Children of about eight and up already own radio-controlled cars that go forward and steer. They want one that does tricks on the living-room floor and the patio: a small toy crawler that drives forward and back, slides sideways and diagonally without turning, and spins on the spot. It should look like a short off-road SUV standing high over running gear that can be seen, and its springing should visibly work when a child presses it.

The car meets floors, door ramps and dry paving, with dust and grit but no water. It answers the 2.4 GHz hand remote that we already make, which is not part of this job. It runs on one 3.7 V rechargeable cell, taken out for charging.

We are a plastics toy factory and plan 100,000 cars a year. This is a cheap product. Assembly is by hand, with screwdrivers and small presses, and no step may need adjusting or matching of pieces. Our moulds can have up to four side slides.

| Need | Target or limit |
|---|---|
| Movement | forward, sideways, diagonal, turning on the spot |
| Top speed on the level | 4 to 6 km/h |
| Size, to fit the gift box | within 300 x 210 x 170 mm |
| Mass, ready to run | 700 g at most |
| Ramp | 15 degrees, 1 m long |
| Running time | 15 minutes a charge |
| Springing | each pair of wheels can be lifted 20 mm by hand, and returns |
| Ground clearance | 18 mm at least |
| Battery safety | reached only with a tool; the loosened fastener stays with its cover |
| Lost radio signal | the car stops |
| Cost | low |

---

**What each wheel must do**

I design for the full 700 g, which is 6.9 N, or 1.7 N a wheel. For strength I let the whole 6.9 N land on one wheel.

With 80 mm wheels, 4 to 6 km/h means 265 to 398 rpm. The ramp needs 6.9 x sin 15° = 1.8 N, or 1.8 x 0.040 / 4 = 0.018 N m a wheel. I allow 0.02 N m for drag on the level, so a wheel needs 0.038 N m on the ramp.

**Sliding sideways, and the other main choices**

| Question | Taken | Alternative | Why it loses |
|---|---|---|---|
| Sideways travel | four mecanum wheels, each with a motor | four driven wheels that swivel | four more actuators; an 80 x 35 wheel sweeps an 87 mm circle, so at a 147 mm track the car grows to 234 mm |
| Place of the motors | in two axle pods | in the chassis | four jointed shafts would have to follow the springing |
| Springing | pods on links and struts | pods that only rock on the chassis | both wheels of a pair can't rise together |
| Reduction | three spur stages | a worm | at about 40% efficiency the motor current rises from 0.5 to about 0.76 A, and running time falls to 10 minutes |

The wheelbase is 188 mm. Front and rear pods are the same assembly, turned half round, so one set of moulds serves both.

**A wheel made of rollers**

Eight rollers stand at 45 degrees on a 32.4 mm radius. Each is a soft barrel, 15.2 mm across, on a hard core that turns on a 2 mm steel pin. The full 6.9 N in the middle of a pin gives 6.9 x 32.6 / 4 = 56 N mm, or 72 MPa, where drawn C10C yields at about 300.

The pins are pressed into the inner hub. The rollers therefore stand by themselves while the outer hub closes over them. Two wheels are left-handed and two right-handed, and seen from above the top rollers form an X.

The barrels don't quite meet round the wheel. I estimate that it sinks about 0.4 mm at each change of roller. Twelve thinner rollers would run smoother, but would add 48 pieces to the 96 in the car's rollers.

**Two motors and two gear trains in a pod**

The motor is a size 130 type that runs at about 11,800 rpm under driving load. Stages of 10:30, 13:45 and 13:45 teeth give 35.9 to 1, so the wheel turns at 328 rpm. Module 0.5 keeps the largest wheel to 23.3 mm; two stages of 6:1 would need 60-tooth wheels of 30.8 mm.

At its driver's limit of 1.33 A the motor gives 2.8 mN m. At 70% through the gears that is 2.8 x 35.9 x 0.7 = 70 mN m at the wheel, against the 38 needed. The last tooth carries 70 / 11.25 = 6.2 N.

The cans lie side by side across the pod, 20.1 mm between centres. The first gears turn on one cross pin that lies on the axle line, so the trains fold back on themselves. Each 4 mm axle runs in two bushes, 15 mm apart between middles. With 6.9 N on the outer end of a roller, 8 mm beyond the wheel's middle, it sees 6.9 x 27.5 = 190 N mm at the outer bush, or 30 MPa.

There is no slip clutch. A child who twists a wheel drives the motor backward through the teeth. The tooth load of a hard twist isn't worked out; it decides whether a clutch must be added.

**Springing that a hand can feel**

Each pod hangs on two lower links, one upper link and two coil struts. The upper link's 5.0 mm hub fills a 5.2 mm fork and holds the pod sideways. The other link eyes and the strut eyes are flared, so that the pod can roll.

At full thrust a pod pushes with 2 x 0.070 / 0.040 = 3.5 N at the floor. Together with the weight above, this puts up to about 7 N in each lower link.

The strut's 10 mm of travel lifts the wheels 23 mm, because the axle lies further out than the strut. Each spring has a rate of 0.23 N/mm and is fitted 17 mm short of its free length, so it presses with 3.9 N. This keeps the body level in sideways starts. The price is that under a steady weight a pod yields only above 2 x 3.9 x 0.415 = 3.2 N, which is more than chassis and body weigh on it. The springs answer hands and jolts, not small bumps.

**Supply and leads**

Four motors at 0.5 A take 2 A, and a 500 mAh cell gives that for 15 minutes at most. At the drivers' limits the cell gives 5.3 A, under the 8 A at which its protection opens, but over its 3 A fuse, whose trip curve must pass a start. Each motor has its own resettable fuse. The receiver must suit your 2.4 GHz remote; its protocol and sideways channel are still to be confirmed.

One sleeved lead with four wires drops from each end of the chassis to its pod. A slit grommet grips it above and the pod's shells clamp it below. The plugs pass through the grommet's hole before the grommet is clipped on.

**Materials and processes at 100,000 cars**

| Pieces | Material | Process, and what it asks |
|---|---|---|
| Body and its trim, chassis, battery door, pods, hubs, strut ends | ABS | injection moulded; thin walls, draft, holes in the line of draw or on slides, four at most |
| Windows, lamps | PS | injection moulded, tinted |
| Pinion, second gear, bushes, wheel drivers | acetal | injection moulded |
| First and output gears, links | PA6 | injection moulded; every mesh pairs nylon with acetal |
| Roller cores | PP | injection moulded, cored between ribs |
| Roller sleeves, grommets | TPE | injection moulded |
| Axles, roller pins, cross pins, strut rods | steel C10C | cut from wire, strut rods headed; axles and strut rods knurled where pieces are pressed on |
| Springs | spring steel | coiled |
| Board | FR4 | etched and soldered |

Motors, cell, switch, plugs, sockets, lay pins, screws, door clip and door insert are bought.

**Assembly and service**

The lower pod shell is the gearbox frame. Cross pin, motors, lay shafts and axles drop into its chamfered seats one at a time, and the upper shell closes them in with six screws. Nothing is adjusted. Cementing 15 trim pieces and soldering the motor leads go beyond screwdrivers and presses; that needs your consent, or press-fitted pegs and ready-wired motors.

Pods then join the chassis by links and struts. The motors are plugged in, the lid and body follow, then the wheels, and the cell and its door last. For service, four screws free the body and four more the chassis lid. The cell comes out through a door below.

**Check against the brief**

| Target | Verdict |
|---|---|
| Movement | met in layout: four separately driven wheels in two hands |
| 4 to 6 km/h | 4.9 by calculation; to be tested |
| 300 x 210 x 170 mm | met: 268 x 182 x 149, and 282 long with both pods fully up |
| 700 g | estimates run from 550 to 630 g; to be weighed |
| 15 degree ramp | torque met, 0.070 against 0.038 N m; grip needs a friction of 1.41 x tan 15° = 0.38, to be tested; each motor draws about 0.8 A there, so its 0.75 A fuse and the cell's 3 A fuse must be tested there, and resized if they open |
| 15 minutes | just missed: 14.9 by calculation with the receiver's 20 mA, before starts and ramps; a cell of more capacity is needed, then to be tested |
| 20 mm lift | met: 23 mm; the return against strut friction is to be tested |
| 18 mm clearance | met: 21 mm at rest, 20 with a pod fully up |
| Battery safety | met: the door's screw needs a screwdriver and is captive |
| Lost signal | the receiver stops the motors; to be tested |
| Low cost | not costed; 63 screws a car are the first thing to question |

The pods have no seals, only closed shells, so running in fine grit also needs a test.

design.py (build123d, millimetres) builds the pieces and their assembly, and ends with product, the parts list, where each made piece names the folder of its shop programs. Its other words: bodies: what moves as one, the first standing still; joins: how the copies of a body hold; joints: a tree, each at 0 in the pose drawn; stops: copies that meet at the end of a range; loops: pins that close a linkage; couples: gears, screws, belts and cables; rolls: how it runs on the floor; springs: their two ends; cables: drawn only; order: each copy with the way it comes from, and how far; show: about six seconds of the product at work; along: threaded on before the wire is fixed; yearly: how many are made in a year; spec: the ratings, loads, sizes and flows of such a product; turn: leaves its place by turning; drives: what moves each axis. Part 1 of 3:

FILE: design.py
"""Radio-controlled crawler on four mecanum wheels: an SUV body on a narrow chassis, over two sprung axle pods."""
from functools import cache
from math import acos, atan2, copysign, cos, degrees, pi, radians, sin, sqrt, tan

from build123d import *


# ---- Stance: x forward, y to the left. The running gear repeats after half a turn about z, but for the leads.
WHEELBASE, TRACK, WHEEL_R = 188, 147, 40
POD_PITCH = 7  # each pod's outer end points down
SIDES = (1, -1)
WALL, DRAFT = 1.2, 1
PRESS, ROD_PRESS, PLAY = 0.05, 0.03, 0.1  # on the diameter: interference under the knurls of shafts and of the strut rod, play of cemented pegs
RUN, CLOSE = 0.2, 0.1  # play of moulded parts that slide or are laid in, and of small bores that turn on a pin or post
LEAD_IN = 0.3  # chamfer at the mouth of a seat

# ---- Thread-forming screws: thread, length, head diameter, head height
SHELL_SCREW, SHORT_SCREW, LONG_SCREW = (2.3, 8, 4.4, 1.9), (2.3, 6, 4.4, 1.9), (2.3, 10, 4.4, 1.9)
PIVOT_SCREW, WHEEL_SCREW, SWITCH_SCREW = (2.6, 12, 4.9, 2.15), (2.6, 8, 4.9, 2.15), (2, 5, 3.8, 1.65)
STRUT_SCREW, STRUT_WASHER = (2.6, 8, 4.9, 2), (9.4, 0.6)
SHANK_D = 3.2  # a pivot screw's plain shank, which carries the link and seats on the fork's far cheek
SHANK_HOLE = SHANK_D + CLOSE
PILOT_20, PILOT_23, PILOT_26, CLEAR_23, CLEAR_26 = 1.6, 1.8, 2.05, 2.5, 3
BOSS_D, HEAD_ROOM, HEAD_SEAT = 4.8, 5, 1.4  # HEAD_SEAT: the wall under a pivot screw's head

# ---- Wheel: z along its axle, 0 in the middle of the tread
ROLLERS, ROLLER_ANGLE, ROLLER_D = 8, 45, 15.2
ROLLER_CIRCLE = WHEEL_R - ROLLER_D / 2
SLEEVE_L, CORE_L, CORE_D = 26.4, 32, 10.6
PIN_D, PIN_BORE, ROLLER_PIN_L = 2, 2.2, 39  # steel pins
PIN_PRESS, PIN_FUNNEL = 0.08, 0.7  # a pin's interference in the inner hub, and the lead-in of its slot in the outer
CORE_RIBS, CORE_RIB_T = 4, 0.9
HUB_HALF, FLANGE_T = 17.5, 1.6
LOBE_IN, LOBE_OUT, LOBE_R = 16.3, 20.7, 4.4  # along the roller, from its middle
LOBE_CORE = ((21, 11.2), (29.4, 11.2), (29.4, 14.3), (21, 15.6))
PAD_EDGE, PAD_R, VALLEY = 3, 32.3, (24, 19)
RIM_R, DISH_R, DISH_STEPS, DISH_STEP, DISH_FLOOR = 23.4, 21.8, 4, (0.8, 1.4), 6
CAP_R, CAP_Z, WELL_D, BOLTS, BOLT_CIRCLE = 12, 11, 8.4, 6, 8.8
INNER_FLOOR, SKIRT_R = 9, 19.6
HUB_SCREW_R, HUB_SCREW_ANGLES, HUB_SOCKET = 14.2, (0, 135, 225), 6  # uneven bosses in sockets of that depth: the halves close one way only
HEX_AF, HEX_L = 7, 9  # 7 mm hexagon wheel seat
WHEEL_CLOCK = (50, 142.5, 65.5, 71.5)  # front left, front right, rear right, rear left

# ---- Pod: x away from the chassis, y along the axle, z = 0 at the seam
AXLE_CASE_R, AXLE_CASE_Y, NOSE_R, NOSE_Y = 16.4, 43, 9.5, 55
GEAR_CASE_R, GEAR_CASE_Y, GEAR_CONE_Y = 15.5, 34.5, 40.8
BELLY_X, BELLY_Y, BELLY_Z = (-33.5, 32.5), 16.5, 16.2
DECK_Z, SHOULDER_X, SHOULDER_Y = 18, -23.5, 27.8
GUARD_X, GUARD_Z, GUARD_RIBS = 34.6, 24.5, (-14.8, -5, 5, 14.8)
POD_SCREWS = [(x, s * y) for x, y in ((-28.5, 10), (26.5, 9.5), (-9.3, 39.6)) for s in SIDES]
EXHAUST_Y, TANK_AT = (-16, 0, 16), (2.6, -1.5)
HOSES = (  # mock hoses: width, then x, y and crest height at each station
    (3, ((3, -41, 17.5), (2, -34, 20.8), (-2, -22, 21.2), (-4, -12, 21.4), (-2, 3, 21.6), (0.5, 19, 21.4), (3.5, 33, 20.6), (4.5, 41, 17.5))),
    (3, ((-3, -41, 17.5), (-4, -33, 20.8), (-7, -22, 21.2), (-11.5, -12, 21.4), (-7.5, -3, 21.4), (-5, 14, 21.2), (-1.5, 33, 20.4), (-0.5, 41, 17.2))),
    (2.6, ((2, 1, 21), (3.5, 7, 20.4), (5.4, 13, 19.8), (5.4, 20, 19.2))),
    (2.4, ((5.5, 2, 20.2), (7.4, 8, 19.8), (8.8, 14, 19.4), (8.8, 21, 18.6))),
    (2, ((-13, -21, 19), (-14.6, -15, 20.6), (-13.4, -8, 20.4), (-11, -2, 19.6))),
    (2, ((-11.5, 0, 20.6), (-10, 6, 20.2), (-8.6, 13, 19.8), (-7.6, 20, 18.8))))

# ---- Drive: a size 130 motor and three spur stages to each wheel, 35.9 to 1
# With all play of bores and bushes taken up, the last stage's centres lie 14.43 to 14.67 apart, and its contact ratio is 1.27 at least.
MODULE, SHIFT, BACKLASH, OPENED = 0.5, 0.3, 0.04, 0.05
ADDENDA, GEAR_BORE, GEAR_BORE_L = (1, 1.1), PIN_D + CLOSE, 11  # in modules, of pinions and of wheels; the bore of gears that run on a pin
PINION_Z, FIRST_Z, SMALL_Z, LARGE_Z = 10, 30, 13, 45
MOTOR_X = MODULE * (PINION_Z + FIRST_Z) / 2 + OPENED
LAY_X = MODULE * (SMALL_Z + LARGE_Z) / 2 + OPENED
RATIO = FIRST_Z / PINION_Z * (LARGE_Z / SMALL_Z) ** 2
CAN_D, CAN_AF, CAN_L, SHAFT_D, SHAFT_L, SHAFT_OUT = 20.1, 15.1, 25, 2, 38, 10  # size 130 motor
SHAFT_ROOM = 0.5  # the lay pin's inner wall stands this far beside the motor's shaft, so that the tip runs free
FRONT_BOSS, REAR_BOSS, TERMINALS = (6.15, 1.7), (10, 2.3), (8.5, 1.4, 4)
PINION_Y, FIRST_Y, SECOND_Y, OUTPUT_Y = (16.4, 21.6), (14.6, 17, 20.5, 28.6), (25, 28, 35.8), (31.6, 35.1, 36.8)
CROSS_PIN_L, LAY_PIN_Y, LAY_PIN_L = 60, 23.3, 16
AXLE_D, AXLE_L, BUSH_D, BUSH_L, BUSH_FLANGE = 4, 33, 7, 3, (9, 1)
BUSH_Y, DRIVER_Y = 38, NOSE_Y + 1.2
COMB_X, COMB_Y, COMB_TOP = (-MOTOR_X, MOTOR_X), 9.2, -CAN_D / 2 - 1  # slotted ribs that hold the far motor's wires under the cans

# ---- Suspension: pivots as (x, z) on the chassis and on the pod
LOWER_PIVOTS, UPPER_PIVOTS, STRUT_PIVOTS = ((33.5, 66.5), (-19.8, -7)), ((41, 75.2), (-23, 24)), ((45.2, 95.2), (-19.5, 10))
LINK_Y, LINK_T, LINK_W, EYE_T, EYE_D, FORK_GAP = 20.4, 3, 6.2, 4.2, 7.4, 5.2
SHANK_L = HEAD_SEAT + FORK_GAP
UPPER_W, CHEEK_R, CHEEKS = 6.8, 3.8, (3.4, 5.5)  # of the upper link; its forks' cheeks under the screw's head and round its thread
EYE_FACE_D, EYE_PLAY, EYE_CROWN, EYE_FLARE = 5.2, 0.15, 1.5, 14  # an eye bears on a crowned land of that radius and opens to both sides, so that the pod can roll
STRUT_Y, TOP_EYE_Y, POST_D, STRUT_EYE_D, STRUT_EYE_T = 30.5, 23.5, 5.2, 10, 3.8
SEAT_D, BARREL_D, SEAT_T = 13, 9.4, 3.2
TOP_SEAT, BARREL_END, STRUT_TRAVEL, LOW_SEAT = 11.5, 26.5, 10, 10.5
ROD_D, ROD_HEAD, ROD_GRIP = 2, (4, 1.2), 7
GUIDE_L, GUIDE_D = 11, ROD_D + 0.15  # the offset eye presses the rod on this guide with 0.77 of the strut's load
SPRING_OD, SPRING_WIRE, SPRING_COILS, SPRING_FREE = 11, 0.65, 7, 48  # 4 N as fitted, which holds the body level in sideways travel

# ---- Chassis
TUB_X, TUB_Y, TUB_Z, TUB_PARTING, LUG_Z = 36.8, 25.9, (67, 100), 91, 62
TOWER_X, TOWER_Y, LID_TOP = 50.2, TOP_EYE_Y - FORK_GAP / 2, 103
PROW_X, PROW_Y, PROW_R = (-62, 68), 14, 6  # the towers run on under the body's ends, and the leads hang from them
STEP_X, STEP_Y, TREADS = (-35, 30), 35.5, ((-27, -11), (-3, 23))
BAY_X, BAY_Y, BAY_TOP, LEDGE = 27, 13, 84, 1.2
CELL_D, CELL_L, CELL_Y = 14.6, 52, -3.8  # 14500 cell with its protection board
DOOR_T, DOOR_RIB, DOOR_SCREW_X, EAR = 2, 5.5, 31.2, (34.8, 12)  # the ear's end and width
TONGUE, CATCH_X = (5, 14, 1.8), -28.6  # the tongue's grip, width and thickness, and the edge of the floor that it lies on
DOOR_SCREW, DOOR_WAIST, CLIP, INSERT = (2.5, 8, 5, 2.1), (1.9, 3), (4.5, 0.5), (3.5, 4)  # captive M2.5 screw, its DIN 6799 clip and its brass insert
SWITCH_Y, SWITCH_Z, SWITCH_HOLES, SWITCH_TRAVEL = 18.3, 73, 15, 3
BOARD, BOARD_R, BOARD_Z, BOARD_HOLE_X, BOARD_HOLE_D = (54, 42, 1.2), 2, 90, 22, 2.6
MOTOR_SOCKET_X, MOTOR_SOCKET_Y, SWITCH_SOCKET_AT, AERIAL_PAD = 20.25, 9, (26, 16.5), (-7, -18)  # on the board: the motor sockets' pins, the switch socket's mouth
BATTERY_PADS_X, BATTERY_PADS_Y, RELIEF_Y, RELIEF_D = (-4.4, -9), 17.2, 7.6, 1.8  # plus and minus of the flying lead, and the holes that take its pull
BATTERY_SOCKET, BATTERY_PLUG, BATTERY_PITCH, BATTERY_PLUG_AT = (10.2, 5.2, 13), (10.2, 5.2, 5.5, 7), 5, (-5, 8.2)  # XT30; a plug's length is inside and outside its socket
MOTOR_SOCKET, MOTOR_PLUG, MOTOR_PITCH = (5.9, 4.8, 7.6), (5.8, 4.5, 4.85, 2), 2  # JST PH, two poles
SWITCH_SOCKET, SWITCH_PLUG, SWITCH_PITCH = (6, 3.7, 6), (4.5, 3.4, 3.5, 1.5), 1.5  # JST ZH, two poles
LEAD_D, WIRE_D, BATTERY_WIRE_D, SWITCH_WIRE_D = 4.4, 1.2, 1.6, 1  # one sleeve hangs from each prow to its pod, on the right of the upper link
LEAD_X, LEAD_Y, LEAD_GRIP = 55, -7, 0.4  # the grommet and the pod's shells squeeze the sleeve by LEAD_GRIP
GROMMET_D, GROMMET_HOLE, GROMMET_GROOVE, GROMMET_L, GROMMET_SLIT = 9.4, 7.6, 1.5, 4, 1.1  # its hole lets the motor plugs through
LID_SCREWS = [(a * 29.8, b * 22) for a in SIDES for b in SIDES]
BODY_SCREWS = [(a * 46, b * 14.4) for a in SIDES for b in SIDES]
ORNAMENT_PEGS, ORNAMENT_Z, PEG_D = (-17, 17), 84, 2.4

# ---- Body. Plan rows: z, rear x, front x, half width; bow of side, rear and front; radius of rear and front corners
LOWER_ROWS = ((99, -65, 73, 30.4, 1.4, 3, 4, 7, 11), (113, -64.5, 72.7, 30.2, 1.4, 3, 4, 7, 11), (120.5, -63.8, 72.3, 29.8, 1.5, 3, 4, 7, 11),
              (123, -61, 70.8, 27, 1.8, 3, 4, 7, 10), (124.6, -54, 65, 21, 2, 3, 3.5, 7, 9), (126.4, -40, 44, 10, 1.5, 2, 2, 5, 5))
CABIN_ROWS = ((117, -63.4, 39.5, 29.3, 1.3, 3, 5.5, 8, 3.6), (126, -62.2, 36, 28.7, 1.7, 3, 5.5, 8, 3.6), (139.8, -58.3, 30.2, 25, 2.4, 3, 5, 7, 3.6),
              (142.2, -54, 28, 23.8, 2.4, 2.6, 5, 6, 3.6), (144.2, -38, 15, 20.5, 2.2, 2, 4, 6, 4), (145, -22, -1, 9, 1, 1, 1.5, 4, 4))
SHOULDER_LINE = ((-80, 114), (-28.3, 114), (-19.5, 101.5), (30, 101.5), (35.3, 114), (58, 114), (62, 112), (80, 112))  # where shell and floor meet
ARCHES = (((-61, 95), (-52.8, 112), (-29.4, 112), (-17.5, 95)), ((29.4, 95), (36.6, 112), (57.4, 112), (61.5, 106), (63, 95)))
SIDE_WINDOWS = (((-2.7, 126.6), (20.6, 126.6), (17, 137.8), (-3.6, 138.2)), ((-23.4, 126.6), (-8.2, 126.6), (-8.4, 138.1), (-17.5, 137.9), (-20.6, 136.8), (-22.4, 134)))
DOOR_LINE = ((-15.5, 99), (-24, 113), (-25, 125), (-23.4, 136), (-19, 139.3), (-6, 140), (18.6, 139.2), (23.2, 126), (24.4, 116), (24.4, 99))
QUARTER_LINE, PILLAR_X, BELT_Z = ((-43.2, 126.2), (-39.6, 136.6), (-52.6, 136.6), (-56.6, 126.2)), -5.3, 125.2
SCREEN, REAR_WINDOW = ((24.6, 127.1), (21.2, 139.2)), ((18.5, 126.5), (15.5, 137))
SHELL_T, SEAM, FLOOR_T, FLARE, GLASS_T, SILL_Z = 1.3, (0.6, 0.3), 1.5, 0.8, 1, 97.6
GRILLE_X, GRILLE_Z, GRILLE, GRILLE_PEG_Y, HEADLAMP_Y, HEADLAMP_D = 72.5, 117.1, (25, 5.6), 8, 17.2, 5.4
LAMPS = {"indicator": (117.2, ((58.5, 29), (61.5, 28), (64.5, 26.5), (67, 24.3), (68.8, 22.2)), (1.7, 2.2, 2.5, 2.5, 2), 0.8),
         "tail lamp": (120, ((-54, 28.6), (-56, 27.8), (-58.2, 26.4), (-60, 24.5), (-61.2, 22.4)), (1, 2.7, 3.3, 3.3, 2.4), 0.85)}  # z, stations, half heights, bulge
RACK_PEG_D, LAMP_PEG_D, LAMP_PEG_END, MIRROR_PEG_D = 2, 2, 21.8, 3.2
MIRROR_AT, SPARE_AT, SPARE_D, SPARE_BAND = (18.4, 29.2, 122.4), (-72.7, -11.6, 126.3), 31.4, 11
SPARE_PEGS, SPARE_PEG, SPARE_BACK = ((-6, -7.8), (6, -7.8), (0, 9.7)), (3.4, 6), -69  # from the cover's middle; a peg's size, and the face of its boss
RACK_X, RACK_Y, RACK_W, RACK_SOLE_R, RACK_BARS, RACK_FEET = (-48.5, 17.5), 19.4, 3.4, 350, (-38, -29, -20, -11), ((-40, 144), (4, 144.6))
SHELL_POSTS, GLASS_PEGS, GLASS_SEAT_D, GLASS_SLOT = (-42, 50), (-42, 6), 5.4, 0.8  # GLASS_SLOT: the front peg's added play along the car
BUMPER_X, CHIN_Z, TRIM_X, TRIM_Z, TRIM_PEG_Y, HOOK_Y = -71, 99.6, 73.7, 102.6, 8, 11
BUMPER_TOP, TREAD_Z, TAILGATE_Y, ARCH_LIP = 106.5, 104.6, 20, (2, 0.7)


# ---------------------------------------------------------------- sketches and features
def poly(points, r=0):
    """A face through points, with its corners rounded."""
    turn = sum(a[0] * b[1] - b[0] * a[1] for a, b in zip(points, [*points[1:], points[0]]))
    face = Face(Wire.make_polygon(points if turn > 0 else points[::-1]))
    return face.fillet_2d(r, face.vertices()) if r else face


def rect(xs, ys, r=0):
    return poly([(xs[0], ys[0]), (xs[1], ys[0]), (xs[1], ys[1]), (xs[0], ys[1])], r)


def disc(x, y, d):
    return Face(Wire.make_circle(d / 2, Plane((x, y, 0))))


def hexagon(af, x=0, y=0):
    return poly([(x + af / sqrt(3) * cos(k * pi / 3), y + af / sqrt(3) * sin(k * pi / 3)) for k in range(6)])


def about(middle, size):
    return middle - size / 2, middle + size / 2


def both(half):
    return -half, half


def symmetric(rows):
    """An outline from the rows (half width, height) of its one side."""
    return [*rows, *[(-w, h) for w, h in rows[::-1]]]


def drawn(face, axis, start, end, draft=0):
    """A sketch in the two other coordinates, extruded along axis from start to end and narrowing by draft."""
    plane, way = {"x": (Plane.YZ, 1), "y": (Plane.XZ, -1), "z": (Plane.XY, 1)}[axis]
    rise = Vector(0, 0, abs(end - start))
    solid = Solid.extrude(face, rise)
    if draft:
        solid = solid.draft([f for f in solid.faces() if abs(f.normal_at().Z) < 0.01], Plane.XY, draft)
    if (end - start) * way < 0:
        solid = solid.mirror(Plane.XY)
    return solid.moved(plane.location * Pos(0, 0, start * way))


def block(xs, ys, zs, draft=0, r=0):
    return drawn(rect(xs, ys, r), "z", *zs, draft)


def rod(start, end, d, draft=0):
    """A round boss, pin or hole that narrows from start to end by draft."""
    way = Vector(end) - Vector(start)
    plane = Plane(start, z_dir=way)
    if draft:
        return Solid.make_cone(d / 2, d / 2 - way.length * tan(radians(draft)), way.length, plane)
    return Solid.make_cylinder(d / 2, way.length, plane)


def post(at, zs, d, draft=0.6):
    return rod((*at, zs[0]), (*at, zs[1]), d, draft)


def pilot(at, zs):
    """A deep, tapered hole for a 2.3 mm thread-forming screw."""
    return post(at, zs, PILOT_23 + 0.1, 0.7)


def cross(at, ys, d, draft=0):
    """A round feature along y through the point (x, z)."""
    return rod((at[0], ys[0], at[1]), (at[0], ys[1], at[1]), d, draft)


def lead_in(at, y):
    """A chamfer that guides a pivot screw into the far cheek of its fork."""
    return cross(at, (y + 0.05, y - 0.4), PIVOT_SCREW[0] + 0.1, 40)


def turned(points, at=(0, 0, 0), axis=(0, 0, 1)):
    """A profile of (radius, height) revolved about axis."""
    return Solid.revolve(poly(points).moved(Plane.XZ.location), 360, Axis.Z).moved(Plane(at, z_dir=axis).location)


def dome(d, high, at, axis, under=0.5):
    """A spherical cap on a short foot."""
    sphere = (d * d / 4 + high * high) / (2 * high)
    half = atan2(d / 2, sphere - high) / 2
    foot = Wire.make_polygon([(0, 0, high), (0, 0, -under), (d / 2, 0, -under), (d / 2, 0, 0)], close=False)
    arc = Edge.make_three_point_arc((d / 2, 0, 0), (sphere * sin(half), 0, high - sphere * (1 - cos(half))), (0, 0, high))
    return Solid.revolve(Face(Wire([*foot.edges(), arc])), 360, Axis.Z).moved(Plane(at, z_dir=axis).location)


def mirrored(solids, plane=Plane.XZ):
    return [*solids, *[s.mirror(plane) for s in solids]]


def polar(r, angle):
    return r * cos(radians(angle)), r * sin(radians(angle))


def flowing(rings):
    """A smooth loft guided by rings. A ring lists points on its outline, and between them the corners that its curves bend toward."""
    rings = [[Vector(p) for p in [*ring, ring[0]]] for ring in rings]
    joints = [rings[0], *[[(p + q) / 2 for p, q in zip(a, b)] for a, b in zip(rings[1:-2], rings[2:-1])], rings[-1]]
    bands = list(zip(joints, rings[1:-1], joints[1:])) or [rings]
    spans = range(0, len(rings[0]) - 1, 2)
    faces = [Face.make_bezier_surface([ring[k:k + 3] for ring in band]) for band in bands for k in spans]
    caps = [Face(Wire([Edge.make_bezier(*ring[k:k + 3]) for k in spans])) for ring in (rings[0], rings[-1])]
    return Solid(Shell(faces + caps))


def oval(plane, a, b):
    """A ring of half sizes a and b."""
    return [plane.from_local_coords((a * i, b * j, 0)) for i, j in ((1, 0), (1, 1), (0, 1), (-1, 1), (-1, 0), (-1, -1), (0, -1), (1, -1))]


def mound(at, length, width, zs, angle=0):
    """A mock pipe or tank: a stadium in plan, rounded over to its crest."""
    high, crown, rings = zs[1] - zs[0], min(0.55 * width, 0.6 * (zs[1] - zs[0])), []
    run = min(high, length - width) * 0.35
    for z, short, r in ((0, 0, width / 2), (high - 2 * crown, 0.15 * run, 0.47 * width), (high - 0.1 * crown, run, 0.45 * width), (high, run + 0.5 * width, 0.08 * width)):
        x = max(length / 2 - short - r, 0.2)
        end = [(x, -r), (x + r, -r), (x + r, 0), (x + r, r), (x, r), (0, r)]
        rings.append([(s * u, s * v, max(z, 0.2 * high * bool(rings))) for s in SIDES for u, v in end])
    return flowing(rings).moved(Pos(*at, zs[0]) * Rot(0, 0, angle))


def hose(width, stations, foot=11):
    """A mock hose along y: round on top, with drafted skirts."""
    r = width / 2
    flanks = lambda top: [(-r - 0.2, foot), (-r - 0.1, top - 2 * r), (-r, top - r), (-r + 0.04, top), (0, top), (r - 0.04, top), (r, top - r), (r + 0.1, top - 2 * r), (r + 0.2, foot), (0, foot)]
    return flowing([[(x + u, y, z) for u, z in flanks(top)] for x, y, top in stations])


# ---------------------------------------------------------------- wheels
LEAN = radians(ROLLER_ANGLE)
ROLLER_PLANE = Plane((ROLLER_CIRCLE, 0, 0), x_dir=(1, 0, 0), z_dir=(0, sin(LEAN), cos(LEAN)))


def round_the_wheel(solid):
    return [solid.rotate(Axis.Z, k * 360 / ROLLERS) for k in range(ROLLERS)]


@cache
def flange(width, end, funnel):
    """A right-handed flange: flat pads, and between them V notches whose one flank is a roller's lobe. The arguments size the pin's pocket."""
    pitch = 360 / ROLLERS
    on_lobe = lambda x, y: Vector(x, y, (LOBE_OUT - y * sin(LEAN)) / cos(LEAN))
    edge_y = (LOBE_OUT - HUB_HALF * cos(LEAN)) / sin(LEAN)
    pad = [Vector(19, PAD_EDGE, HUB_HALF), Vector(PAD_R, PAD_EDGE, HUB_HALF), on_lobe(PAD_R - 0.8, edge_y), on_lobe(14.5, edge_y)]
    next_in, next_out, valley = pad[0].rotate(Axis.Z, pitch), pad[1].rotate(Axis.Z, pitch), on_lobe(*VALLEY)
    normal = (next_out - next_in).cross(valley - next_in)
    way = normal.cross(ROLLER_PLANE.z_dir)
    root = valley + way * ((13 - valley.X) / way.X)
    faces = (pad, [pad[3], pad[2], valley, root], [root, valley, next_out, next_in])
    low = (valley - ROLLER_PLANE.origin).dot(ROLLER_PLANE.y_dir)
    back, front = polar(LOBE_R, -70), polar(LOBE_R, 72)
    sides = Wire.make_polygon([front, (VALLEY[0] - ROLLER_CIRCLE, low + 1.1), (-18.4, 0.4), (-14, -6.5), (-0.2, -6.5), back], close=False)
    lobe = Face(Wire([Edge.make_three_point_arc(back, (LOBE_R, 0), front), *sides.edges()]))
    with BuildPart() as sector:
        add([Solid.extrude(Face(Wire.make_polygon(corners)), (0, 0, -FLANGE_T)) for corners in faces])
        add([Solid.extrude(Face(Wire.make_polygon(corners)), (0, 0, 14)) & post((0, 0), (HUB_HALF - 0.5, 2), 2 * RIM_R, -1.5) for corners in faces[1:]])
        add(drawn(lobe, "z", LOBE_IN, LOBE_OUT, 8).moved(ROLLER_PLANE.location))
        split(bisect_by=Plane.XY.offset(HUB_HALF), keep=Keep.BOTTOM)
        # the lobe is cored out from the rollers' side
        add(drawn(poly(LOBE_CORE, 0.6), "z", 5, HUB_HALF - FLANGE_T, 0.6).split(ROLLER_PLANE.offset(LOBE_OUT - FLANGE_T), Keep.BOTTOM), mode=Mode.SUBTRACT)
        # the pin's pocket opens toward the other flange, so that the halves close over the rollers
        r = width / 2
        tip, corner, start = [ROLLER_PLANE.from_local_coords(p) for p in ((0, 0, end), (0, PIN_BORE / 2, end), (0, 0, LOBE_IN - 3))]
        add(rod(start, tip, width), mode=Mode.SUBTRACT)
        slot = poly([(start.Y, start.Z), (tip.Y, tip.Z), (corner.Y, corner.Z), (corner.Y, 5), (start.Y, 5)])
        add(drawn(slot, "x", *about(ROLLER_CIRCLE, width)), mode=Mode.SUBTRACT)
        mouth = poly(symmetric([(r + funnel, LOBE_IN - 1), (r + funnel, LOBE_IN), (r - 0.1, LOBE_IN + 1.5 * funnel)]))
        add(drawn(mouth, "y", 0.2, LOBE_R + 1).moved(ROLLER_PLANE.location), mode=Mode.SUBTRACT)
    return round_the_wheel(sector.part)


def outer_hub(hand):
    rim, (dr, dz) = HUB_HALF - 0.5, DISH_STEP
    steps = [p for k in range(DISH_STEPS) for p in ((DISH_R - k * dr - 0.05, rim - (k + 1) * dz), (DISH_R - (k + 1) * dr, rim - (k + 1) * dz))]
    inner_r, well = steps[-1][0] - 0.3, WELL_D / 2
    dish = [(0, HUB_HALF + 1), (DISH_R + 0.05, HUB_HALF + 1), *steps, (inner_r, DISH_FLOOR), (CAP_R + 3.5, DISH_FLOOR), (CAP_R, CAP_Z - 0.8), (well + 1.9, CAP_Z - 0.3),
            (well + 1.7, CAP_Z + 0.3), (well + 0.3, CAP_Z + 0.3), (well, CAP_Z), (well - 0.2, WALL), (0, WALL)]
    drum = [(0, 0), (well + 1.1, 0), (well + 1.3, CAP_Z - 1.7), (CAP_R - 0.7, CAP_Z - 2.1), (CAP_R + 2.8, DISH_FLOOR - WALL), (SKIRT_R - 1.2, DISH_FLOOR - WALL), (SKIRT_R - 1.1, 0),
            (SKIRT_R, 0), (SKIRT_R + 0.15, 10), (DISH_R + 1.4, 16.1), (DISH_R + 1.3, rim), (0, rim)]
    bosses = [polar(HUB_SCREW_R, a) for a in HUB_SCREW_ANGLES]
    with BuildPart() as hub:
        add([turned(drum).rotate(Axis.Z, 12), *flange(PIN_BORE, ROLLER_PIN_L / 2 + RUN, PIN_FUNNEL)])
        add([post(at, (CAP_Z - 1.5, WALL - INNER_FLOOR), BOSS_D + 0.2) for at in bosses])
        add(turned(dish), mode=Mode.SUBTRACT)
        add(round_the_wheel(drawn(poly([(25, 4.9), (30.6, 4.4), (29.7, 10.6), (24, 10)], 0.5), "z", HUB_HALF, HUB_HALF - 0.5, 10)), mode=Mode.SUBTRACT)
        add([dome(2.8, 1.3, (*polar(BOLT_CIRCLE, k * 360 / BOLTS - 11), CAP_Z), (0, 0, 1), 1) for k in range(BOLTS)])
        add([pilot(at, (WALL - INNER_FLOOR, 1)) for at in bosses], mode=Mode.SUBTRACT)
        add(post((0, 0), (0, WALL), CLEAR_26, 0), mode=Mode.SUBTRACT)
    return hub.part if hand > 0 else hub.part.mirror(Plane.XZ)


def inner_hub(hand):
    """Its flange faces +z; it is turned over on the wheel. Its pockets grip the pins, so that the rollers stand while the outer half goes on."""
    rim, floor = HUB_HALF - 0.5, INNER_FLOOR - WALL
    dish = [(0, HUB_HALF + 1), (DISH_R, HUB_HALF + 1), (DISH_R - 0.9, INNER_FLOOR), (7.4, INNER_FLOOR), (7.2, rim - 0.6), (6, rim - 0.6), (5.8, INNER_FLOOR), (0, INNER_FLOOR)]
    drum = [(0, 0), (5, 0), (5.2, floor), (SKIRT_R - 1.2, floor), (SKIRT_R - 1.1, 0), (SKIRT_R, 0), (SKIRT_R + 0.1, floor),
            (DISH_R + 0.3, floor), (DISH_R + 1.3, 16.1), (DISH_R + 1.2, rim), (0, rim)]
    bosses = [polar(HUB_SCREW_R, a) for a in HUB_SCREW_ANGLES]
    seat, mouth = BOSS_D / 2, floor - HUB_SOCKET
    with BuildPart() as key:  # a socket takes each boss of the outer half, and clocks it before the pins meet their slots
        add([post((HUB_SCREW_R, 0), (floor, mouth), BOSS_D + 2.4, DRAFT), block((HUB_SCREW_R, SKIRT_R - 0.6), both(1.9), (floor, mouth), DRAFT)])
        add(turned([(0, floor), (seat, floor), (seat + 0.07, mouth + 0.9), (seat + 0.65, mouth), (0, mouth)], (HUB_SCREW_R, 0, 0)), mode=Mode.SUBTRACT)
    with BuildPart() as hub:
        add([turned(drum).rotate(Axis.Z, 12), *flange(PIN_D - PIN_PRESS, ROLLER_PIN_L / 2, LEAD_IN)])
        add([key.part.rotate(Axis.Z, a) for a in HUB_SCREW_ANGLES])
        add(turned(dish), mode=Mode.SUBTRACT)
        add([post(at, (INNER_FLOOR - 0.5, INNER_FLOOR + 1.8), HEAD_ROOM + 2.2, 2) for at in bosses])
        add([post(at, (INNER_FLOOR + 1.8, INNER_FLOOR), HEAD_ROOM, 2) for at in bosses], mode=Mode.SUBTRACT)
        add([post(at, (floor, INNER_FLOOR), CLEAR_23, 0) for at in bosses], mode=Mode.SUBTRACT)
        add([drawn(hexagon(HEX_AF + RUN), "z", HEX_L, 0, 0.6), post((0, 0), (HEX_L, HEX_L - 0.8), 8.8, 45)], mode=Mode.SUBTRACT)
    return hub.part if hand > 0 else hub.part.mirror(Plane.XZ)


def make_outer_hub_right():
    return outer_hub(1)


def make_outer_hub_left():
    return outer_hub(-1)


def make_inner_hub_right():
    return inner_hub(1)


def make_inner_hub_left():
    return inner_hub(-1)


def make_roller_core():
    """Two tubes, joined from end to end by ribs and cored from both sides of a middle web."""
    r, end, bore = CORE_D / 2, CORE_L / 2, PIN_BORE / 2
    half = [(bore, 0), (r, 0), (r - 0.15, end - 0.3), (r - 0.3, end), (r - 0.85, end), (r - 1, 0.5), (bore + 1, 0.5), (bore + 0.85, end), (bore + 0.15, end)]
    rib = block((bore + 0.5, r - 0.5), both(CORE_RIB_T / 2), (0, end - 0.5), 0.5)
    with BuildPart() as core:
        add(turned(half))
        add([rib.rotate(Axis.Z, (k + 0.5) * 360 / CORE_RIBS) for k in range(CORE_RIBS)])
        mirror(about=Plane.XY)
    return core.part


def make_roller_sleeve():
    """Its barrel follows the wheel's envelope; the bore is stretched over the core."""
    r, end, bore = ROLLER_D / 2, SLEEVE_L / 2, CORE_D / 2 - 0.25
    end_r = r - (end * sin(LEAN)) ** 2 / (ROLLER_CIRCLE + WHEEL_R)
    with BuildPart() as sleeve:
        with BuildSketch(Plane.XZ) as section:
            with BuildLine():
                Polyline((end_r, end), (bore, end), (bore - 0.13, 0), (bore, -end), (end_r, -end))
                ThreePointArc((end_r, -end), (r, 0), (end_r, end))
            make_face()
            fillet(section.vertices().group_by(Axis.X)[-1], 0.5)
        revolve(axis=Axis.Z)
    return sleeve.part


def steel_pin(d, length):
    with BuildPart() as pin:
        Cylinder(d / 2, length, align=(Align.CENTER, Align.CENTER, Align.MIN))
        chamfer(pin.edges().filter_by(GeomType.CIRCLE), d / 10)
    return pin.part


def make_roller_pin():
    return steel_pin(PIN_D, ROLLER_PIN_L)


# ---------------------------------------------------------------- drive
def gear_face(teeth, shift, addendum):
    """Involute teeth of 20 degrees, the first on +x; each flank is an arc through three of its points."""
    pitch, angle = MODULE * teeth / 2, radians(20)
    base, tip, root = pitch * cos(angle), pitch + MODULE * (addendum + shift), pitch - MODULE * (1.25 - shift)
    involute = lambda r: tan(a := acos(min(base / r, 1))) - a
    half = lambda r: degrees((pi / 2 + 2 * shift * tan(angle) - BACKLASH / MODULE) / teeth + involute(pitch) - involute(r))
    low, edges = max(base, root), []
    for k in range(teeth):
        at = lambda r, side, tooth=k: polar(r, 360 * tooth / teeth + side * half(r))
        for side in SIDES:
            edges.append(Edge.make_three_point_arc(at(low, side), at((low + tip) / 2, side), at(tip, side)))
            if low > root:
                edges.append(Edge.make_line(at(root, side), at(low, side)))
        edges += [Edge.make_line(at(tip, -1), at(tip, 1)), Edge.make_line(at(root, 1), at(root, -1, k + 1))]
    return Face(Wire(edges))


def teeth_of(teeth, zs):
    wheel = teeth > SMALL_Z
    return drawn(gear_face(teeth, -SHIFT if wheel else SHIFT, ADDENDA[wheel]), "z", *zs)


def bore(d, length):
    """A hole from z = 0 with a lead-in at each end."""
    return turned([(0, 0), (d / 2 + 0.25, 0), (d / 2, 0.25), (d / 2, length - 0.25), (d / 2 + 0.25, length), (0, length)])


def web_recess(z, hub, rim):
    return turned([(hub, z), (rim, z), (rim - 0.2, z - 1.4), (hub + 0.2, z - 1.4)])


def make_pinion():
    length = PINION_Y[1] - PINION_Y[0]
    with BuildPart() as gear:
        add(teeth_of(PINION_Z, (0, length)))
        add(bore(SHAFT_D - PRESS, length), mode=Mode.SUBTRACT)
    return gear.part


def make_first_gear():
    hub, wheel, pinion, end = [y - FIRST_Y[0] for y in FIRST_Y]
    with BuildPart() as gear:
        add([post((0, 0), (wheel, hub), 4.6, 2), teeth_of(FIRST_Z, (wheel, pinion)), teeth_of(SMALL_Z, (pinion, end - 0.3)), post((0, 0), (end - 0.3, end), 4.6, 2)])
        add([bore(GEAR_BORE, GEAR_BORE_L).moved(Pos(0, 0, end - GEAR_BORE_L)), post((0, 0), (end - GEAR_BORE_L, hub), GEAR_BORE + 0.5, -DRAFT)], mode=Mode.SUBTRACT)
    return gear.part


def make_second_gear():
    wheel, pinion, end = [y - SECOND_Y[0] for y in SECOND_Y]
    with BuildPart() as gear:
        add([teeth_of(LARGE_Z, (wheel, pinion)), teeth_of(SMALL_Z, (pinion, end))])
        add([web_recess(pinion, 4.4, 9), bore(GEAR_BORE, end)], mode=Mode.SUBTRACT)
    return gear.part


def make_output_gear():
    wheel, hub, end = [y - OUTPUT_Y[0] for y in OUTPUT_Y]
    with BuildPart() as gear:
        add([teeth_of(LARGE_Z, (wheel, hub)), post((0, 0), (hub, end), 8, 2)])
        add([web_recess(hub, 4.2, 9), bore(AXLE_D - PRESS, end)], mode=Mode.SUBTRACT)
    return gear.part


def make_cross_pin():
    return steel_pin(PIN_D, CROSS_PIN_L)


def make_lay_pin():
    return steel_pin(PIN_D, LAY_PIN_L)


def make_axle():
    """Knurled at both ends, for the output gear and the wheel driver; the knurls pass through the bushes, and are drawn plain."""
    return steel_pin(AXLE_D, AXLE_L)


def make_bush():
    with BuildPart() as bush:
        add([post((0, 0), (0, BUSH_FLANGE[1]), BUSH_FLANGE[0], 0), post((0, 0), (BUSH_FLANGE[1], BUSH_FLANGE[1] + BUSH_L), BUSH_D, 0)])
        add(bore(AXLE_D + CLOSE, BUSH_FLANGE[1] + BUSH_L), mode=Mode.SUBTRACT)
    return bush.part


def make_wheel_driver():
    """Its hexagon carries the torque; the wheel's screw only holds the wheel on, and locks in the thread that it forms."""
    length, seat = TRACK / 2 - DRIVER_Y, OUTPUT_Y[0] + AXLE_L - DRIVER_Y
    with BuildPart() as driver:
        add([post((0, 0), (0, length - HEX_L), 8.7, 1), drawn(hexagon(HEX_AF), "z", length - HEX_L, length, 0.6)])
        add(turned([(0, -1), (6, -1), (6, length - 2.8), (3.2, length), (0, length)]), mode=Mode.INTERSECT)
        add([post((0, 0), (0, seat), AXLE_D - PRESS, 0), post((0, 0), (0, 0.4), AXLE_D + 0.7, 45), post((0, 0), (length, seat + 1.3), PILOT_26, 0)], mode=Mode.SUBTRACT)
    return driver.part


def can_face(play=0):
    return (disc(0, 0, CAN_D + play) & rect(both((CAN_AF + play) / 2), both(CAN_D))).faces()[0]


def make_motor():
    """Can, end cap and terminal block; the front face is z = 0."""
    wide, proud, long = TERMINALS
    with BuildPart() as motor:
        add(drawn(can_face(), "z", -CAN_L, 0))
        add([post((0, 0), (0, FRONT_BOSS[1]), FRONT_BOSS[0], 0), post((0, 0), (-CAN_L, -CAN_L - REAR_BOSS[1]), REAR_BOSS[0], 0)])
        add(block((CAN_AF / 2 - 1, CAN_AF / 2 + proud), both(wide / 2), (-CAN_L, long - CAN_L)))
        add(post((0, 0), (-CAN_L - 4, 2), SHAFT_D + 0.06, 0), mode=Mode.SUBTRACT)
    return motor.part


def make_motor_shaft():
    """Sold with a knurl where the pinion sits."""
    with BuildPart() as shaft:
        add(steel_pin(SHAFT_D, SHAFT_L).moved(Pos(0, 0, SHAFT_OUT - SHAFT_L)))
    return shaft.part


# ---------------------------------------------------------------- pod shells
def barrel(rows, x):
    """A case about an axis along y, from rows of (radius, y) of its one end."""
    return turned([(0, -rows[-1][1]), *[(r, -y) for r, y in rows[::-1]], *rows, (0, rows[-1][1])], (x, 0, 0), (0, 1, 0))


def pod_form(side, t=0):
    """The upper (1) or lower (-1) half of the pod, or with a wall t the room in it."""
    axle = [(AXLE_CASE_R - t, AXLE_CASE_Y - 1.5 - t), (AXLE_CASE_R - 1 - t, AXLE_CASE_Y - 0.5 - t), (14 - t, AXLE_CASE_Y - 0.4 - t), (13.6 - t, AXLE_CASE_Y + 1.4 - t),
            (12 - t, AXLE_CASE_Y + 1.6 - t), (11.6 - t, AXLE_CASE_Y + 3.2 - t), (NOSE_R - t, AXLE_CASE_Y + 3.4 - t), (NOSE_R - t, NOSE_Y - 0.8 - 1.2 * t), (BUSH_FLANGE[0] / 2 + 0.4, NOSE_Y - 1.4 * t)]
    gear = [(GEAR_CASE_R - t, GEAR_CASE_Y - 0.6 - t), (GEAR_CASE_R - 0.6 - t, GEAR_CASE_Y - t), (13.4 - t / 2, GEAR_CASE_Y + 0.15 - t), (8 - t / 2, GEAR_CONE_Y - 0.5 - t), (1.2, GEAR_CONE_Y - t)]
    if t:
        axle[:3] = [(AXLE_CASE_R - t, BUSH_Y + 0.3), (14 - t, BUSH_Y + 0.8)]
    high, (back, front) = (DECK_Z if side > 0 else BELLY_Z) - t, (BELLY_X[0] + t, BELLY_X[1] - t)
    with BuildPart() as belly:
        add(block((back, front), both(BELLY_Y - t), (0, side * high), 1.5))
        crown = belly.edges().filter_by(Axis.Y).group_by(Axis.Z)[-(side > 0)].sort_by(Axis.X)
        fillet(crown[1], (16.5 if side > 0 else 10) - t)
        fillet(belly.edges().filter_by(Axis.Y).group_by(Axis.Z)[-(side > 0)].sort_by(Axis.X)[0], (3 if side > 0 else 8) - t)
        fillet([e for e in belly.edges() if abs(e.center().Y) > 10 and abs(e.center().Z) > 1], 2 - t)
        if t:  # the motors' end walls are one with the belly's sides
            add(mirrored([block(both(MOTOR_X + 9.6), (CAN_L / 2 + 1, BELLY_Y), (0, side * 27), -0.5)]), mode=Mode.SUBTRACT)
    with BuildPart() as half:
        add([barrel(axle, 0), barrel(gear, LAY_X)])
        split(bisect_by=Plane.XY, keep=Keep.TOP if side > 0 else Keep.BOTTOM)
        add(belly.part)
        if side > 0:
            with BuildPart(mode=Mode.PRIVATE) as shoulder:
                add(block((SHOULDER_X + t, 12 - t), both(SHOULDER_Y - t), (0, DECK_Z - 0.6 - t), 1.5))
                fillet(shoulder.edges().filter_by(Axis.Y).group_by(Axis.Z)[-1], 6 - t)
                fillet([e for e in shoulder.edges() if abs(e.center().Y) > 20 and e.center().Z > 1], 2 - t)
            add(shoulder.part)
    return half.part


def pod_walls(side):
    """Cross walls that carry motors, pins and bushes; their chamfered tops guide cans, gears and flanges in."""
    deep, can = (0, side * 27), CAN_L / 2 + RUN
    rows = [(both(MOTOR_X + 9.6), (4.4, 5.6)), (both(MOTOR_X + 9.6), (can, FIRST_Y[0] - 0.4)), ((MOTOR_X + SHAFT_D / 2 + SHAFT_ROOM, 19.6), (LAY_PIN_Y - 1.1, SECOND_Y[0] - 0.35)),
            (both(5), (FIRST_Y[3] + 0.35, OUTPUT_Y[0] - 0.4)), ((10.4, 19), (SECOND_Y[2] + 0.35, SECOND_Y[2] + 1.8)), (both(7.5), (BUSH_Y, BUSH_Y + 1.8))]
    walls = [block(xs, ys, deep, -0.5) for xs, ys in rows]
    return mirrored([wall.chamfer(LEAD_IN, None, wall.edges().filter_by(Axis.X).sort_by(Axis.Z, reverse=side < 0)[:2]) for wall in walls])


def wire_combs():
    """The far motor's two wires are pressed into these slots before the cans go in over them."""
    grip, floor = WIRE_D - 0.05, -BELLY_Z
    slot = poly([(COMB_Y + y, z) for y, z in symmetric([(grip, floor), (grip + 0.05, COMB_TOP - 0.6), (grip + 0.6, COMB_TOP)])])
    return [part for x in COMB_X for part in (block(about(x, 1), (5, CAN_L / 2 + 0.8), (COMB_TOP, floor), -DRAFT) - drawn(slot, "x", *about(x, 4))).solids()]


def pod_bosses(side, d):
    """Screw bosses, each joined to the wall beside it."""
    deep = (0, side * 26)
    return [solid for x, y in POD_SCREWS for solid in (post((x, y), deep, d, -DRAFT), block(sorted((x, x + copysign(8, x))), about(y, d - 0.1), deep, -0.7))]


def pod_mouths(out=1):
    """The seats of the bushes, and the flared mouth that clamps the lead's sleeve, half in each shell."""
    r = (LEAD_D - LEAD_GRIP) / 2
    lead = turned([(0, -out), (r + 0.6, -out), (r + 0.6, 0), (r, 0.6), (r, 4), (0, 4)], (BELLY_X[0], 0, 0), (1, 0, 0))
    ys = (BUSH_Y - 0.5, NOSE_Y + out)
    return [*mirrored([cross((0, 0), ys, BUSH_D) + seat_edges(0, ys, BUSH_D)]), lead]


def seat_edges(x, ys, wide):
    """The chamfers along both edges of a half seat, in both shells."""
    w = wide / 2 + LEAD_IN
    return drawn(poly([(x + u, z) for u, z in symmetric([(w - 0.6, -0.9), (w, 0), (w - 0.6, 0.9)])]), "y", *ys)


def pod_seats():
    """The room that motors, pins and bushes take in the walls; the shells close on pins and bushes without play."""
    can, lay, pin = both(CAN_L / 2 + 0.1), (LAY_PIN_Y - 0.15, LAY_PIN_Y + LAY_PIN_L + 0.15), both(CROSS_PIN_L / 2 + RUN)
    seat = lambda x, ys, d: [cross((x, 0), ys, d), seat_edges(x, ys, d)]
    motor = [drawn(can_face(RUN).moved(Pos(-MOTOR_X, 0)), "y", *can), seat_edges(-MOTOR_X, can, CAN_AF + RUN),
             *seat(-MOTOR_X, (0, BELLY_Y - 0.5), FRONT_BOSS[0] + 0.05), *seat(-MOTOR_X, (0, 0.5 - BELLY_Y), REAR_BOSS[0] + 0.1)]
    return [*mirrored(seat(LAY_X, lay, PIN_D)), *motor, *[m.rotate(Axis.Z, 180) for m in motor], *seat(0, pin, PIN_D), *pod_mouths()]


def lug(at, r, foot, ys):
    """A round-ended lug about the point (x, z) that widens to its foot (x0, x1, z), drafted on both flats."""
    x, z = at
    up = 1 if z > foot[2] else -1
    ends = [(x + s * r * cos(0.1), z + up * r * sin(0.1)) for s in (-1, 1)]
    legs = Wire.make_polygon([ends[1], (foot[1], foot[2]), (foot[0], foot[2]), ends[0]], close=False)
    face = Face(Wire([Edge.make_three_point_arc(ends[0], (x, z + up * r), ends[1]), *legs.edges()]))
    return (drawn(face, "y", *ys) & block((x - 20, x + 20), ys, (foot[2], z + up * (r + 1)), 0.6)).solids()[0]


def fork(at, foot):
    """The two cheeks that hold an end of the upper link."""
    gap = FORK_GAP / 2
    return [lug(at, CHEEK_R, foot, ys) for ys in ((-gap - CHEEKS[0], -gap), (gap, gap + CHEEKS[1]))]


def fork_holes(at, out=10):
    """The screw's head is sunk on the -y side, and its tip shows on the other."""
    gap = FORK_GAP / 2
    return [cross(at, (0, out), PILOT_26), cross(at, (0, -out), SHANK_HOLE), cross(at, (-gap - HEAD_SEAT, -out), HEAD_ROOM + 0.3)]


def exhaust(y, t=0):
    """A mock exhaust bend: it rises from its flange and sweeps down toward the guard."""
    # closed under its arch, so that it leaves the mould
    rings, r = [], 2.9 - t
    for z, back, front, wide in ((-t, 12.4, 28.2, 1.08), (13, 12.6, 27.9, 1), (22, 12.7, 27.3, 0.97), (26, 13.2, 22.8, 0.9), (26.4, 16, 19.6, 0.2)):
        w, (back, front) = r * wide + t * (26 - z) / 120, (back + t * min(wide, 1), front - t * min(wide, 1))
        ends = [(front - w, -w), (front, -w), (front, 0), (front, w), (front - w, w), ((back + front) / 2, w), (back + w, w), (back, w), (back, 0), (back, -w), (back + w, -w), ((back + front) / 2, -w)]
        rings.append([(u, y + v, z - t * (z > 20)) for u, v in ends])
    return flowing(rings)

def engine_details():
    """Mock engine on the upper shell: exhaust bends on hexagon flanges, tank, hoses, caps and a ribbed tube."""
    parts = [exhaust(y) for y in EXHAUST_Y]
    parts += [post((15.4, y), (12, 18.4), 12, 2) for y in EXHAUST_Y] + [drawn(hexagon(10.2, 15.4, y), "z", 18.2, 21, 20) for y in EXHAUST_Y]
    parts += [hose(*row) for row in HOSES]
    parts += [mound(TANK_AT, 13, 8.4, (16, 23.4), 90), mound((2.4, -16.5), 10, 3, (15, 21.6), 55), mound((4.2, 21.5), 11, 4.4, (12, 19.8), 165), mound((3.6, -27), 9, 3.4, (12, 19.6), 80)]
    parts += [mound((-17.5, -6), 28, 4.2, (12.5, 21), 90), *[mound((-17.5, y), 5.6, 1, (12, 21.5)) for y in (-15, -13, -11, -1, 1, 3)]]
    parts += [drawn(hexagon(5, -15, 19.5), "z", 15, 19.4, 3), block((-16, -6), (23, 26.6), (14, 19), 6)]
    parts += [post(at, (15, top), 3.2, 4) for *at, top in ((4.3, 22, 21.2), (3.3, -28.6, 21), (-10.9, 1.4, 22))]  # filler caps and a knob
    parts += [mound((2.8, 3.4), 7.6, 1.1, (17, 23)), mound((-14.6, 8.4), 8, 2.8, (15, 20.2), 14), mound((-20.2, 16.9), 5.4, 1, (13, 18.5))]  # the tank's strap, an elbow, a ridge
    return parts


@cache
def pod_upper_parts():
    """The shell's outside, and all that is cored out of it."""
    fx, strut, eye_out = UPPER_PIVOTS[1][0], STRUT_PIVOTS[1], STRUT_Y + FORK_GAP / 2
    with BuildPart() as outer:
        add(pod_form(1))
        add(engine_details())
        add(block((GUARD_X - 2.6, GUARD_X), both(BELLY_Y + 0.4), (0, GUARD_Z), 1.2))
        add([drawn(poly([(GUARD_X - 1.5, y - 1.9), (GUARD_X + 1.1, y - 1), (GUARD_X + 1.1, y + 1), (GUARD_X - 1.5, y + 1.9)]), "z", 0, GUARD_Z - 0.6, 1) for y in GUARD_RIBS])
        cheek = poly([(22, 0), (GUARD_X - 1, 0), (GUARD_X - 1.4, GUARD_Z - 1), (GUARD_X - 2.8, GUARD_Z - 1), (GUARD_X - 4.4, 12), (22, 12)])
        add(mirrored([(drawn(cheek, "y", 13, 18) & block((20, 40), (BELLY_Y - 2.4, BELLY_Y - 0.6), (0, GUARD_Z), 0.6)).solids()[0]]))
        add(fork(UPPER_PIVOTS[1], (fx - 6, fx + 6, DECK_Z - 1)))
        add(mirrored([cross(strut, (SHOULDER_Y - 2, eye_out), POST_D), cross(strut, (SHOULDER_Y - 2, eye_out - FORK_GAP), POST_D + 1.8)]))
    with BuildPart() as room:
        add(pod_form(1, WALL))
        add([exhaust(y, 1.7) for y in EXHAUST_Y] + [mound(TANK_AT, 9, 5, (15, 21.6), 90)])
        add(pod_walls(1), mode=Mode.SUBTRACT)
        add(pod_bosses(1, BOSS_D - 0.2), mode=Mode.SUBTRACT)
        add(mirrored([block((SHOULDER_X + 1, strut[0] + 2.7), (SHOULDER_Y - 4.4, SHOULDER_Y), (strut[1] - 2.7, DECK_Z), -0.5)]), mode=Mode.SUBTRACT)
    holes = [*pod_seats(), *[pilot(at, (0, 8)) for at in POD_SCREWS], *mirrored([cross(strut, (eye_out, SHOULDER_Y - 3.4), PILOT_26)]), *fork_holes(UPPER_PIVOTS[1])]
    return outer.part, room.part, holes


def make_pod_upper():
    outer, room, holes = pod_upper_parts()
    with BuildPart() as shell:
        add(outer)
        add(room, mode=Mode.SUBTRACT)
        add(holes, mode=Mode.SUBTRACT)
    return shell.part


def make_pod_lower():
    pivot, near, far = LOWER_PIVOTS[1], LINK_Y - FORK_GAP / 2, LINK_Y + FORK_GAP / 2
    with BuildPart() as room:
        add(pod_form(-1, WALL))
        add([*pod_walls(-1), *wire_combs()], mode=Mode.SUBTRACT)
        add(pod_bosses(-1, HEAD_ROOM + 2), mode=Mode.SUBTRACT)
        add(mirrored([block((pivot[0] - 2.8, pivot[0] + 2), (near - 6.9, BELLY_Y), (pivot[1] + 2.6, -20), -0.5)]), mode=Mode.SUBTRACT)
    with BuildPart() as shell:
        add(pod_form(-1))
        add(block((SHOULDER_X, 0), both(SHOULDER_Y), (0, -1.2), DRAFT, 2))
        add(mirrored([block((SHOULDER_X - 1, SHOULDER_X + 0.8), (near + 0.2, far - 0.2), (0, -2))]), mode=Mode.SUBTRACT)
        add(mirrored([lug(pivot, 4.2, (SHOULDER_X - 0.9, -9, 0), (far, far + 3.2)), lug(pivot, 3, (SHOULDER_X + 0.3, -14, 0), (BELLY_Y - 1, near))]))
        add(room.part, mode=Mode.SUBTRACT)
        # lips stand inside the upper shell's end walls and locate it
        for x, y, wide in ((BELLY_X[1] - WALL - 0.7, 0, 9), *[(BELLY_X[0] + WALL + 0.7, s * 5.6, 2.4) for s in SIDES]):
            add([block(about(x, 1.1), about(y, wide), (0, 1.5), 3), block(about(x + copysign(0.1, x), 1.6), about(y, wide + 0.4), (0, -16), -DRAFT) & pod_form(-1, WALL / 2)])
        add(pod_seats(), mode=Mode.SUBTRACT)
        add([post(at, (0, -2), CLEAR_23, 0) for at in POD_SCREWS] + [post(at, (-1.6, -20), HEAD_ROOM - 0.2, -1) for at in POD_SCREWS], mode=Mode.SUBTRACT)
        add(mirrored([cross(pivot, (LINK_Y, near - 6), PILOT_26), lead_in(pivot, near), cross(pivot, (LINK_Y, far + 4), SHANK_HOLE), cross(pivot, (far + HEAD_SEAT, far + 4), HEAD_ROOM + 0.3)]), mode=Mode.SUBTRACT)
    return shell.part


# ---------------------------------------------------------------- links and struts
POD_PLACE = Pos(WHEELBASE / 2, 0, WHEEL_R) * Rot(0, POD_PITCH, 0)


def ends_of(pivots, y=0):
    """A link's or strut's two pivots at the front of the car."""
    (x, z), (u, w) = pivots
    return Vector(x, y, z), (POD_PLACE * Pos(u, y, w)).position


def span(pivots):
    upper, lower = ends_of(pivots)
    return (lower - upper).length


STRUT_L = span(STRUT_PIVOTS)
SPRING_L = STRUT_L - TOP_SEAT - LOW_SEAT


def eye_hub(d, at, axis, t=EYE_T):
    return turned([(0, -t / 2), (d / 2, -t / 2), (d / 2 + 0.6, -LINK_T / 2), (d / 2 + 0.6, LINK_T / 2), (d / 2, t / 2), (0, t / 2)], at, axis)


def eye_bore(d, at, axis, t=EYE_T):
    """Its land is an arc, on which the shank or post rolls as the eye rocks."""
    flare = radians(EYE_FLARE)
    r, z = d / 2 + EYE_CROWN * (1 - cos(flare)), EYE_CROWN * sin(flare)
    mouth = r + (t / 2 - z) * tan(flare)
    rest = Wire.make_polygon([(r, 0, z), (mouth, 0, t / 2), (0, 0, t / 2), (0, 0, -t / 2), (mouth, 0, -t / 2), (r, 0, -z)], close=False)
    land = Edge.make_three_point_arc((r, 0, -z), (d / 2, 0, 0), (r, 0, z))
    return Solid.revolve(Face(Wire([land, *rest.edges()])), 360, Axis.Z).moved(Plane(at, z_dir=axis).location)


def make_lower_link():
    length = span(LOWER_PIVOTS)
    eyes = [(0, 0, 0), (length, 0, 0)]
    with BuildPart() as bar:
        with BuildSketch():
            with Locations((length / 2, 0)):
                Rectangle(length, LINK_W)
            with Locations(*eyes):
                Circle(EYE_D / 2)
            with Locations((length / 2, 0)), GridLocations(length / 6, 1, 4, 1):
                Circle(1.7, mode=Mode.SUBTRACT)
        extrude(amount=LINK_T / 2, both=True)
        add([eye_hub(EYE_FACE_D, at, (0, 0, 1)) for at in eyes])
        add([eye_bore(SHANK_D + EYE_PLAY, at, (0, 0, 1)) for at in eyes], mode=Mode.SUBTRACT)
    return bar.part


def make_upper_link():
    """It holds the pod sideways: a plain hub fills the chassis' fork, and the bar tapers to a flared eye at the pod."""
    length, hub = span(UPPER_PIVOTS), (FORK_GAP - RUN) / 2
    side = [(-EYE_D, hub), (8, hub), (length - 8.5, hub - 0.15), (length - 4.6, LINK_T / 2), (length + EYE_D, LINK_T / 2)]
    with BuildPart() as bar:
        with BuildSketch():
            with Locations((length / 2, 0)):
                Rectangle(length, UPPER_W)
            with Locations((0, 0), (length, 0)):
                Circle(EYE_D / 2)
            with Locations((length / 2, 0)), GridLocations(length / 5, 1, 3, 1):
                Circle(1, mode=Mode.SUBTRACT)
        extrude(amount=hub, both=True)
        add(drawn(poly([*side, *[(x, -z) for x, z in side[::-1]]]), "y", *both(EYE_D)), mode=Mode.INTERSECT)
        add(eye_hub(EYE_FACE_D, (length, 0, 0), (0, 0, 1)))
        add([bore(SHANK_HOLE, 2 * hub).moved(Pos(0, 0, -hub)), eye_bore(SHANK_D + RUN, (length, 0, 0), (0, 0, 1))], mode=Mode.SUBTRACT)
    return bar.part


def make_strut_body():
    """It hangs along -z from its eye, which stands off to -y. The rod's head stops on top of its guide."""
    r, top, offset = BARREL_D / 2, SEAT_T - TOP_SEAT, TOP_EYE_Y - STRUT_Y
    with BuildPart() as body:
        with BuildSketch(Plane.XY.offset(-TOP_SEAT)):
            Circle(SEAT_D / 2)
            Polygon((-STRUT_EYE_D / 2 - 0.4, offset - 1.9), (STRUT_EYE_D / 2 + 0.4, offset - 1.9), (SEAT_D / 2 - 0.1, -1), (0.1 - SEAT_D / 2, -1), align=None)
        extrude(amount=SEAT_T, taper=2)
        add(turned([(0, -TOP_SEAT), (r, -TOP_SEAT), (r - 0.25, 0.5 - BARREL_END), (r - 0.7, -BARREL_END), (0, -BARREL_END)]))
        add(lug((0, 0), STRUT_EYE_D / 2, (-STRUT_EYE_D / 2 - 0.2, STRUT_EYE_D / 2 + 0.2, top), about(offset, LINK_T + 0.2)))
        add(eye_hub(POST_D + 1.7, (0, offset, 0), (0, 1, 0), STRUT_EYE_T))
        add(eye_bore(POST_D + CLOSE, (0, offset, 0), (0, 1, 0), STRUT_EYE_T), mode=Mode.SUBTRACT)
        add([post(polar(4.8, a), (top, top - 0.3), 1, 10) for a in (90, 210, 330)], mode=Mode.SUBTRACT)  # dimples round the mouth
        # the rod's guide is a tube in the barrel, tied to it by four ribs
        floor, hole = GUIDE_L - BARREL_END, GUIDE_D / 2
        add(turned([(0, top), (3.1, top), (3, floor), (hole + LEAD_IN, floor), (hole, floor - LEAD_IN), (hole, -BARREL_END), (0, -BARREL_END)]), mode=Mode.SUBTRACT)
        rib = block(both(r), both(0.5), (floor, -BARREL_END), 0.5)
        add(turned([(2, -BARREL_END), (3.4, -BARREL_END), (3.3, floor - 1.5), (2.1, floor - 1.5)]) - [rib, rib.rotate(Axis.Z, 90)], mode=Mode.SUBTRACT)
    return body.part


ROD_L = GUIDE_L + STRUT_TRAVEL + ROD_GRIP
ROD_PROFILE = [(0, -ROD_L), (ROD_D / 2 - 0.2, -ROD_L), (ROD_D / 2, 0.2 - ROD_L), (ROD_D / 2, 0), (ROD_HEAD[0] / 2, 0), (ROD_HEAD[0] / 2, ROD_HEAD[1] - 0.3), (ROD_HEAD[0] / 2 - 0.3, ROD_HEAD[1]), (0, ROD_HEAD[1])]


def make_strut_rod():
    """Its head bears at z = 0. The tip is knurled, and drawn plain."""
    with BuildPart() as pin:
        add(turned(ROD_PROFILE))
    return pin.part


def make_strut_eye():
    """Lower eye with the spring's seat; the barrel meets its top at full travel."""
    r, top = BARREL_D / 2, STRUT_L - BARREL_END - STRUT_TRAVEL
    with BuildPart() as eye:
        add(turned([(0, 5.6), (2.6, 5.8), (3.4, LOW_SEAT - 2.4), (SEAT_D / 2, LOW_SEAT - 2), (SEAT_D / 2, LOW_SEAT - 0.1), (r, LOW_SEAT), (r, top - 0.4), (r - 0.4, top), (0, top)]))
        add([cross((0, 0), both(LINK_T / 2), STRUT_EYE_D - 0.6), block(both(3), both(LINK_T / 2), (0, LOW_SEAT - 2)), eye_hub(POST_D + 1.7, (0, 0, 0), (0, 1, 0), STRUT_EYE_T)])
        add(eye_bore(POST_D + CLOSE, (0, 0, 0), (0, 1, 0), STRUT_EYE_T), mode=Mode.SUBTRACT)
        add([post((0, 0), (top, top - ROD_GRIP), ROD_D - ROD_PRESS, 0), post((0, 0), (top, top - 0.3), ROD_D + 0.5, 45)], mode=Mode.SUBTRACT)
    return eye.part


def make_spring():
    """Drawn as the tube that its coils fill, at the fitted length."""
    with BuildPart() as coil:
        with BuildSketch():
            Circle(SPRING_OD / 2)
            Circle(SPRING_OD / 2 - SPRING_WIRE, mode=Mode.SUBTRACT)
        extrude(amount=SPRING_L)
    return coil.part
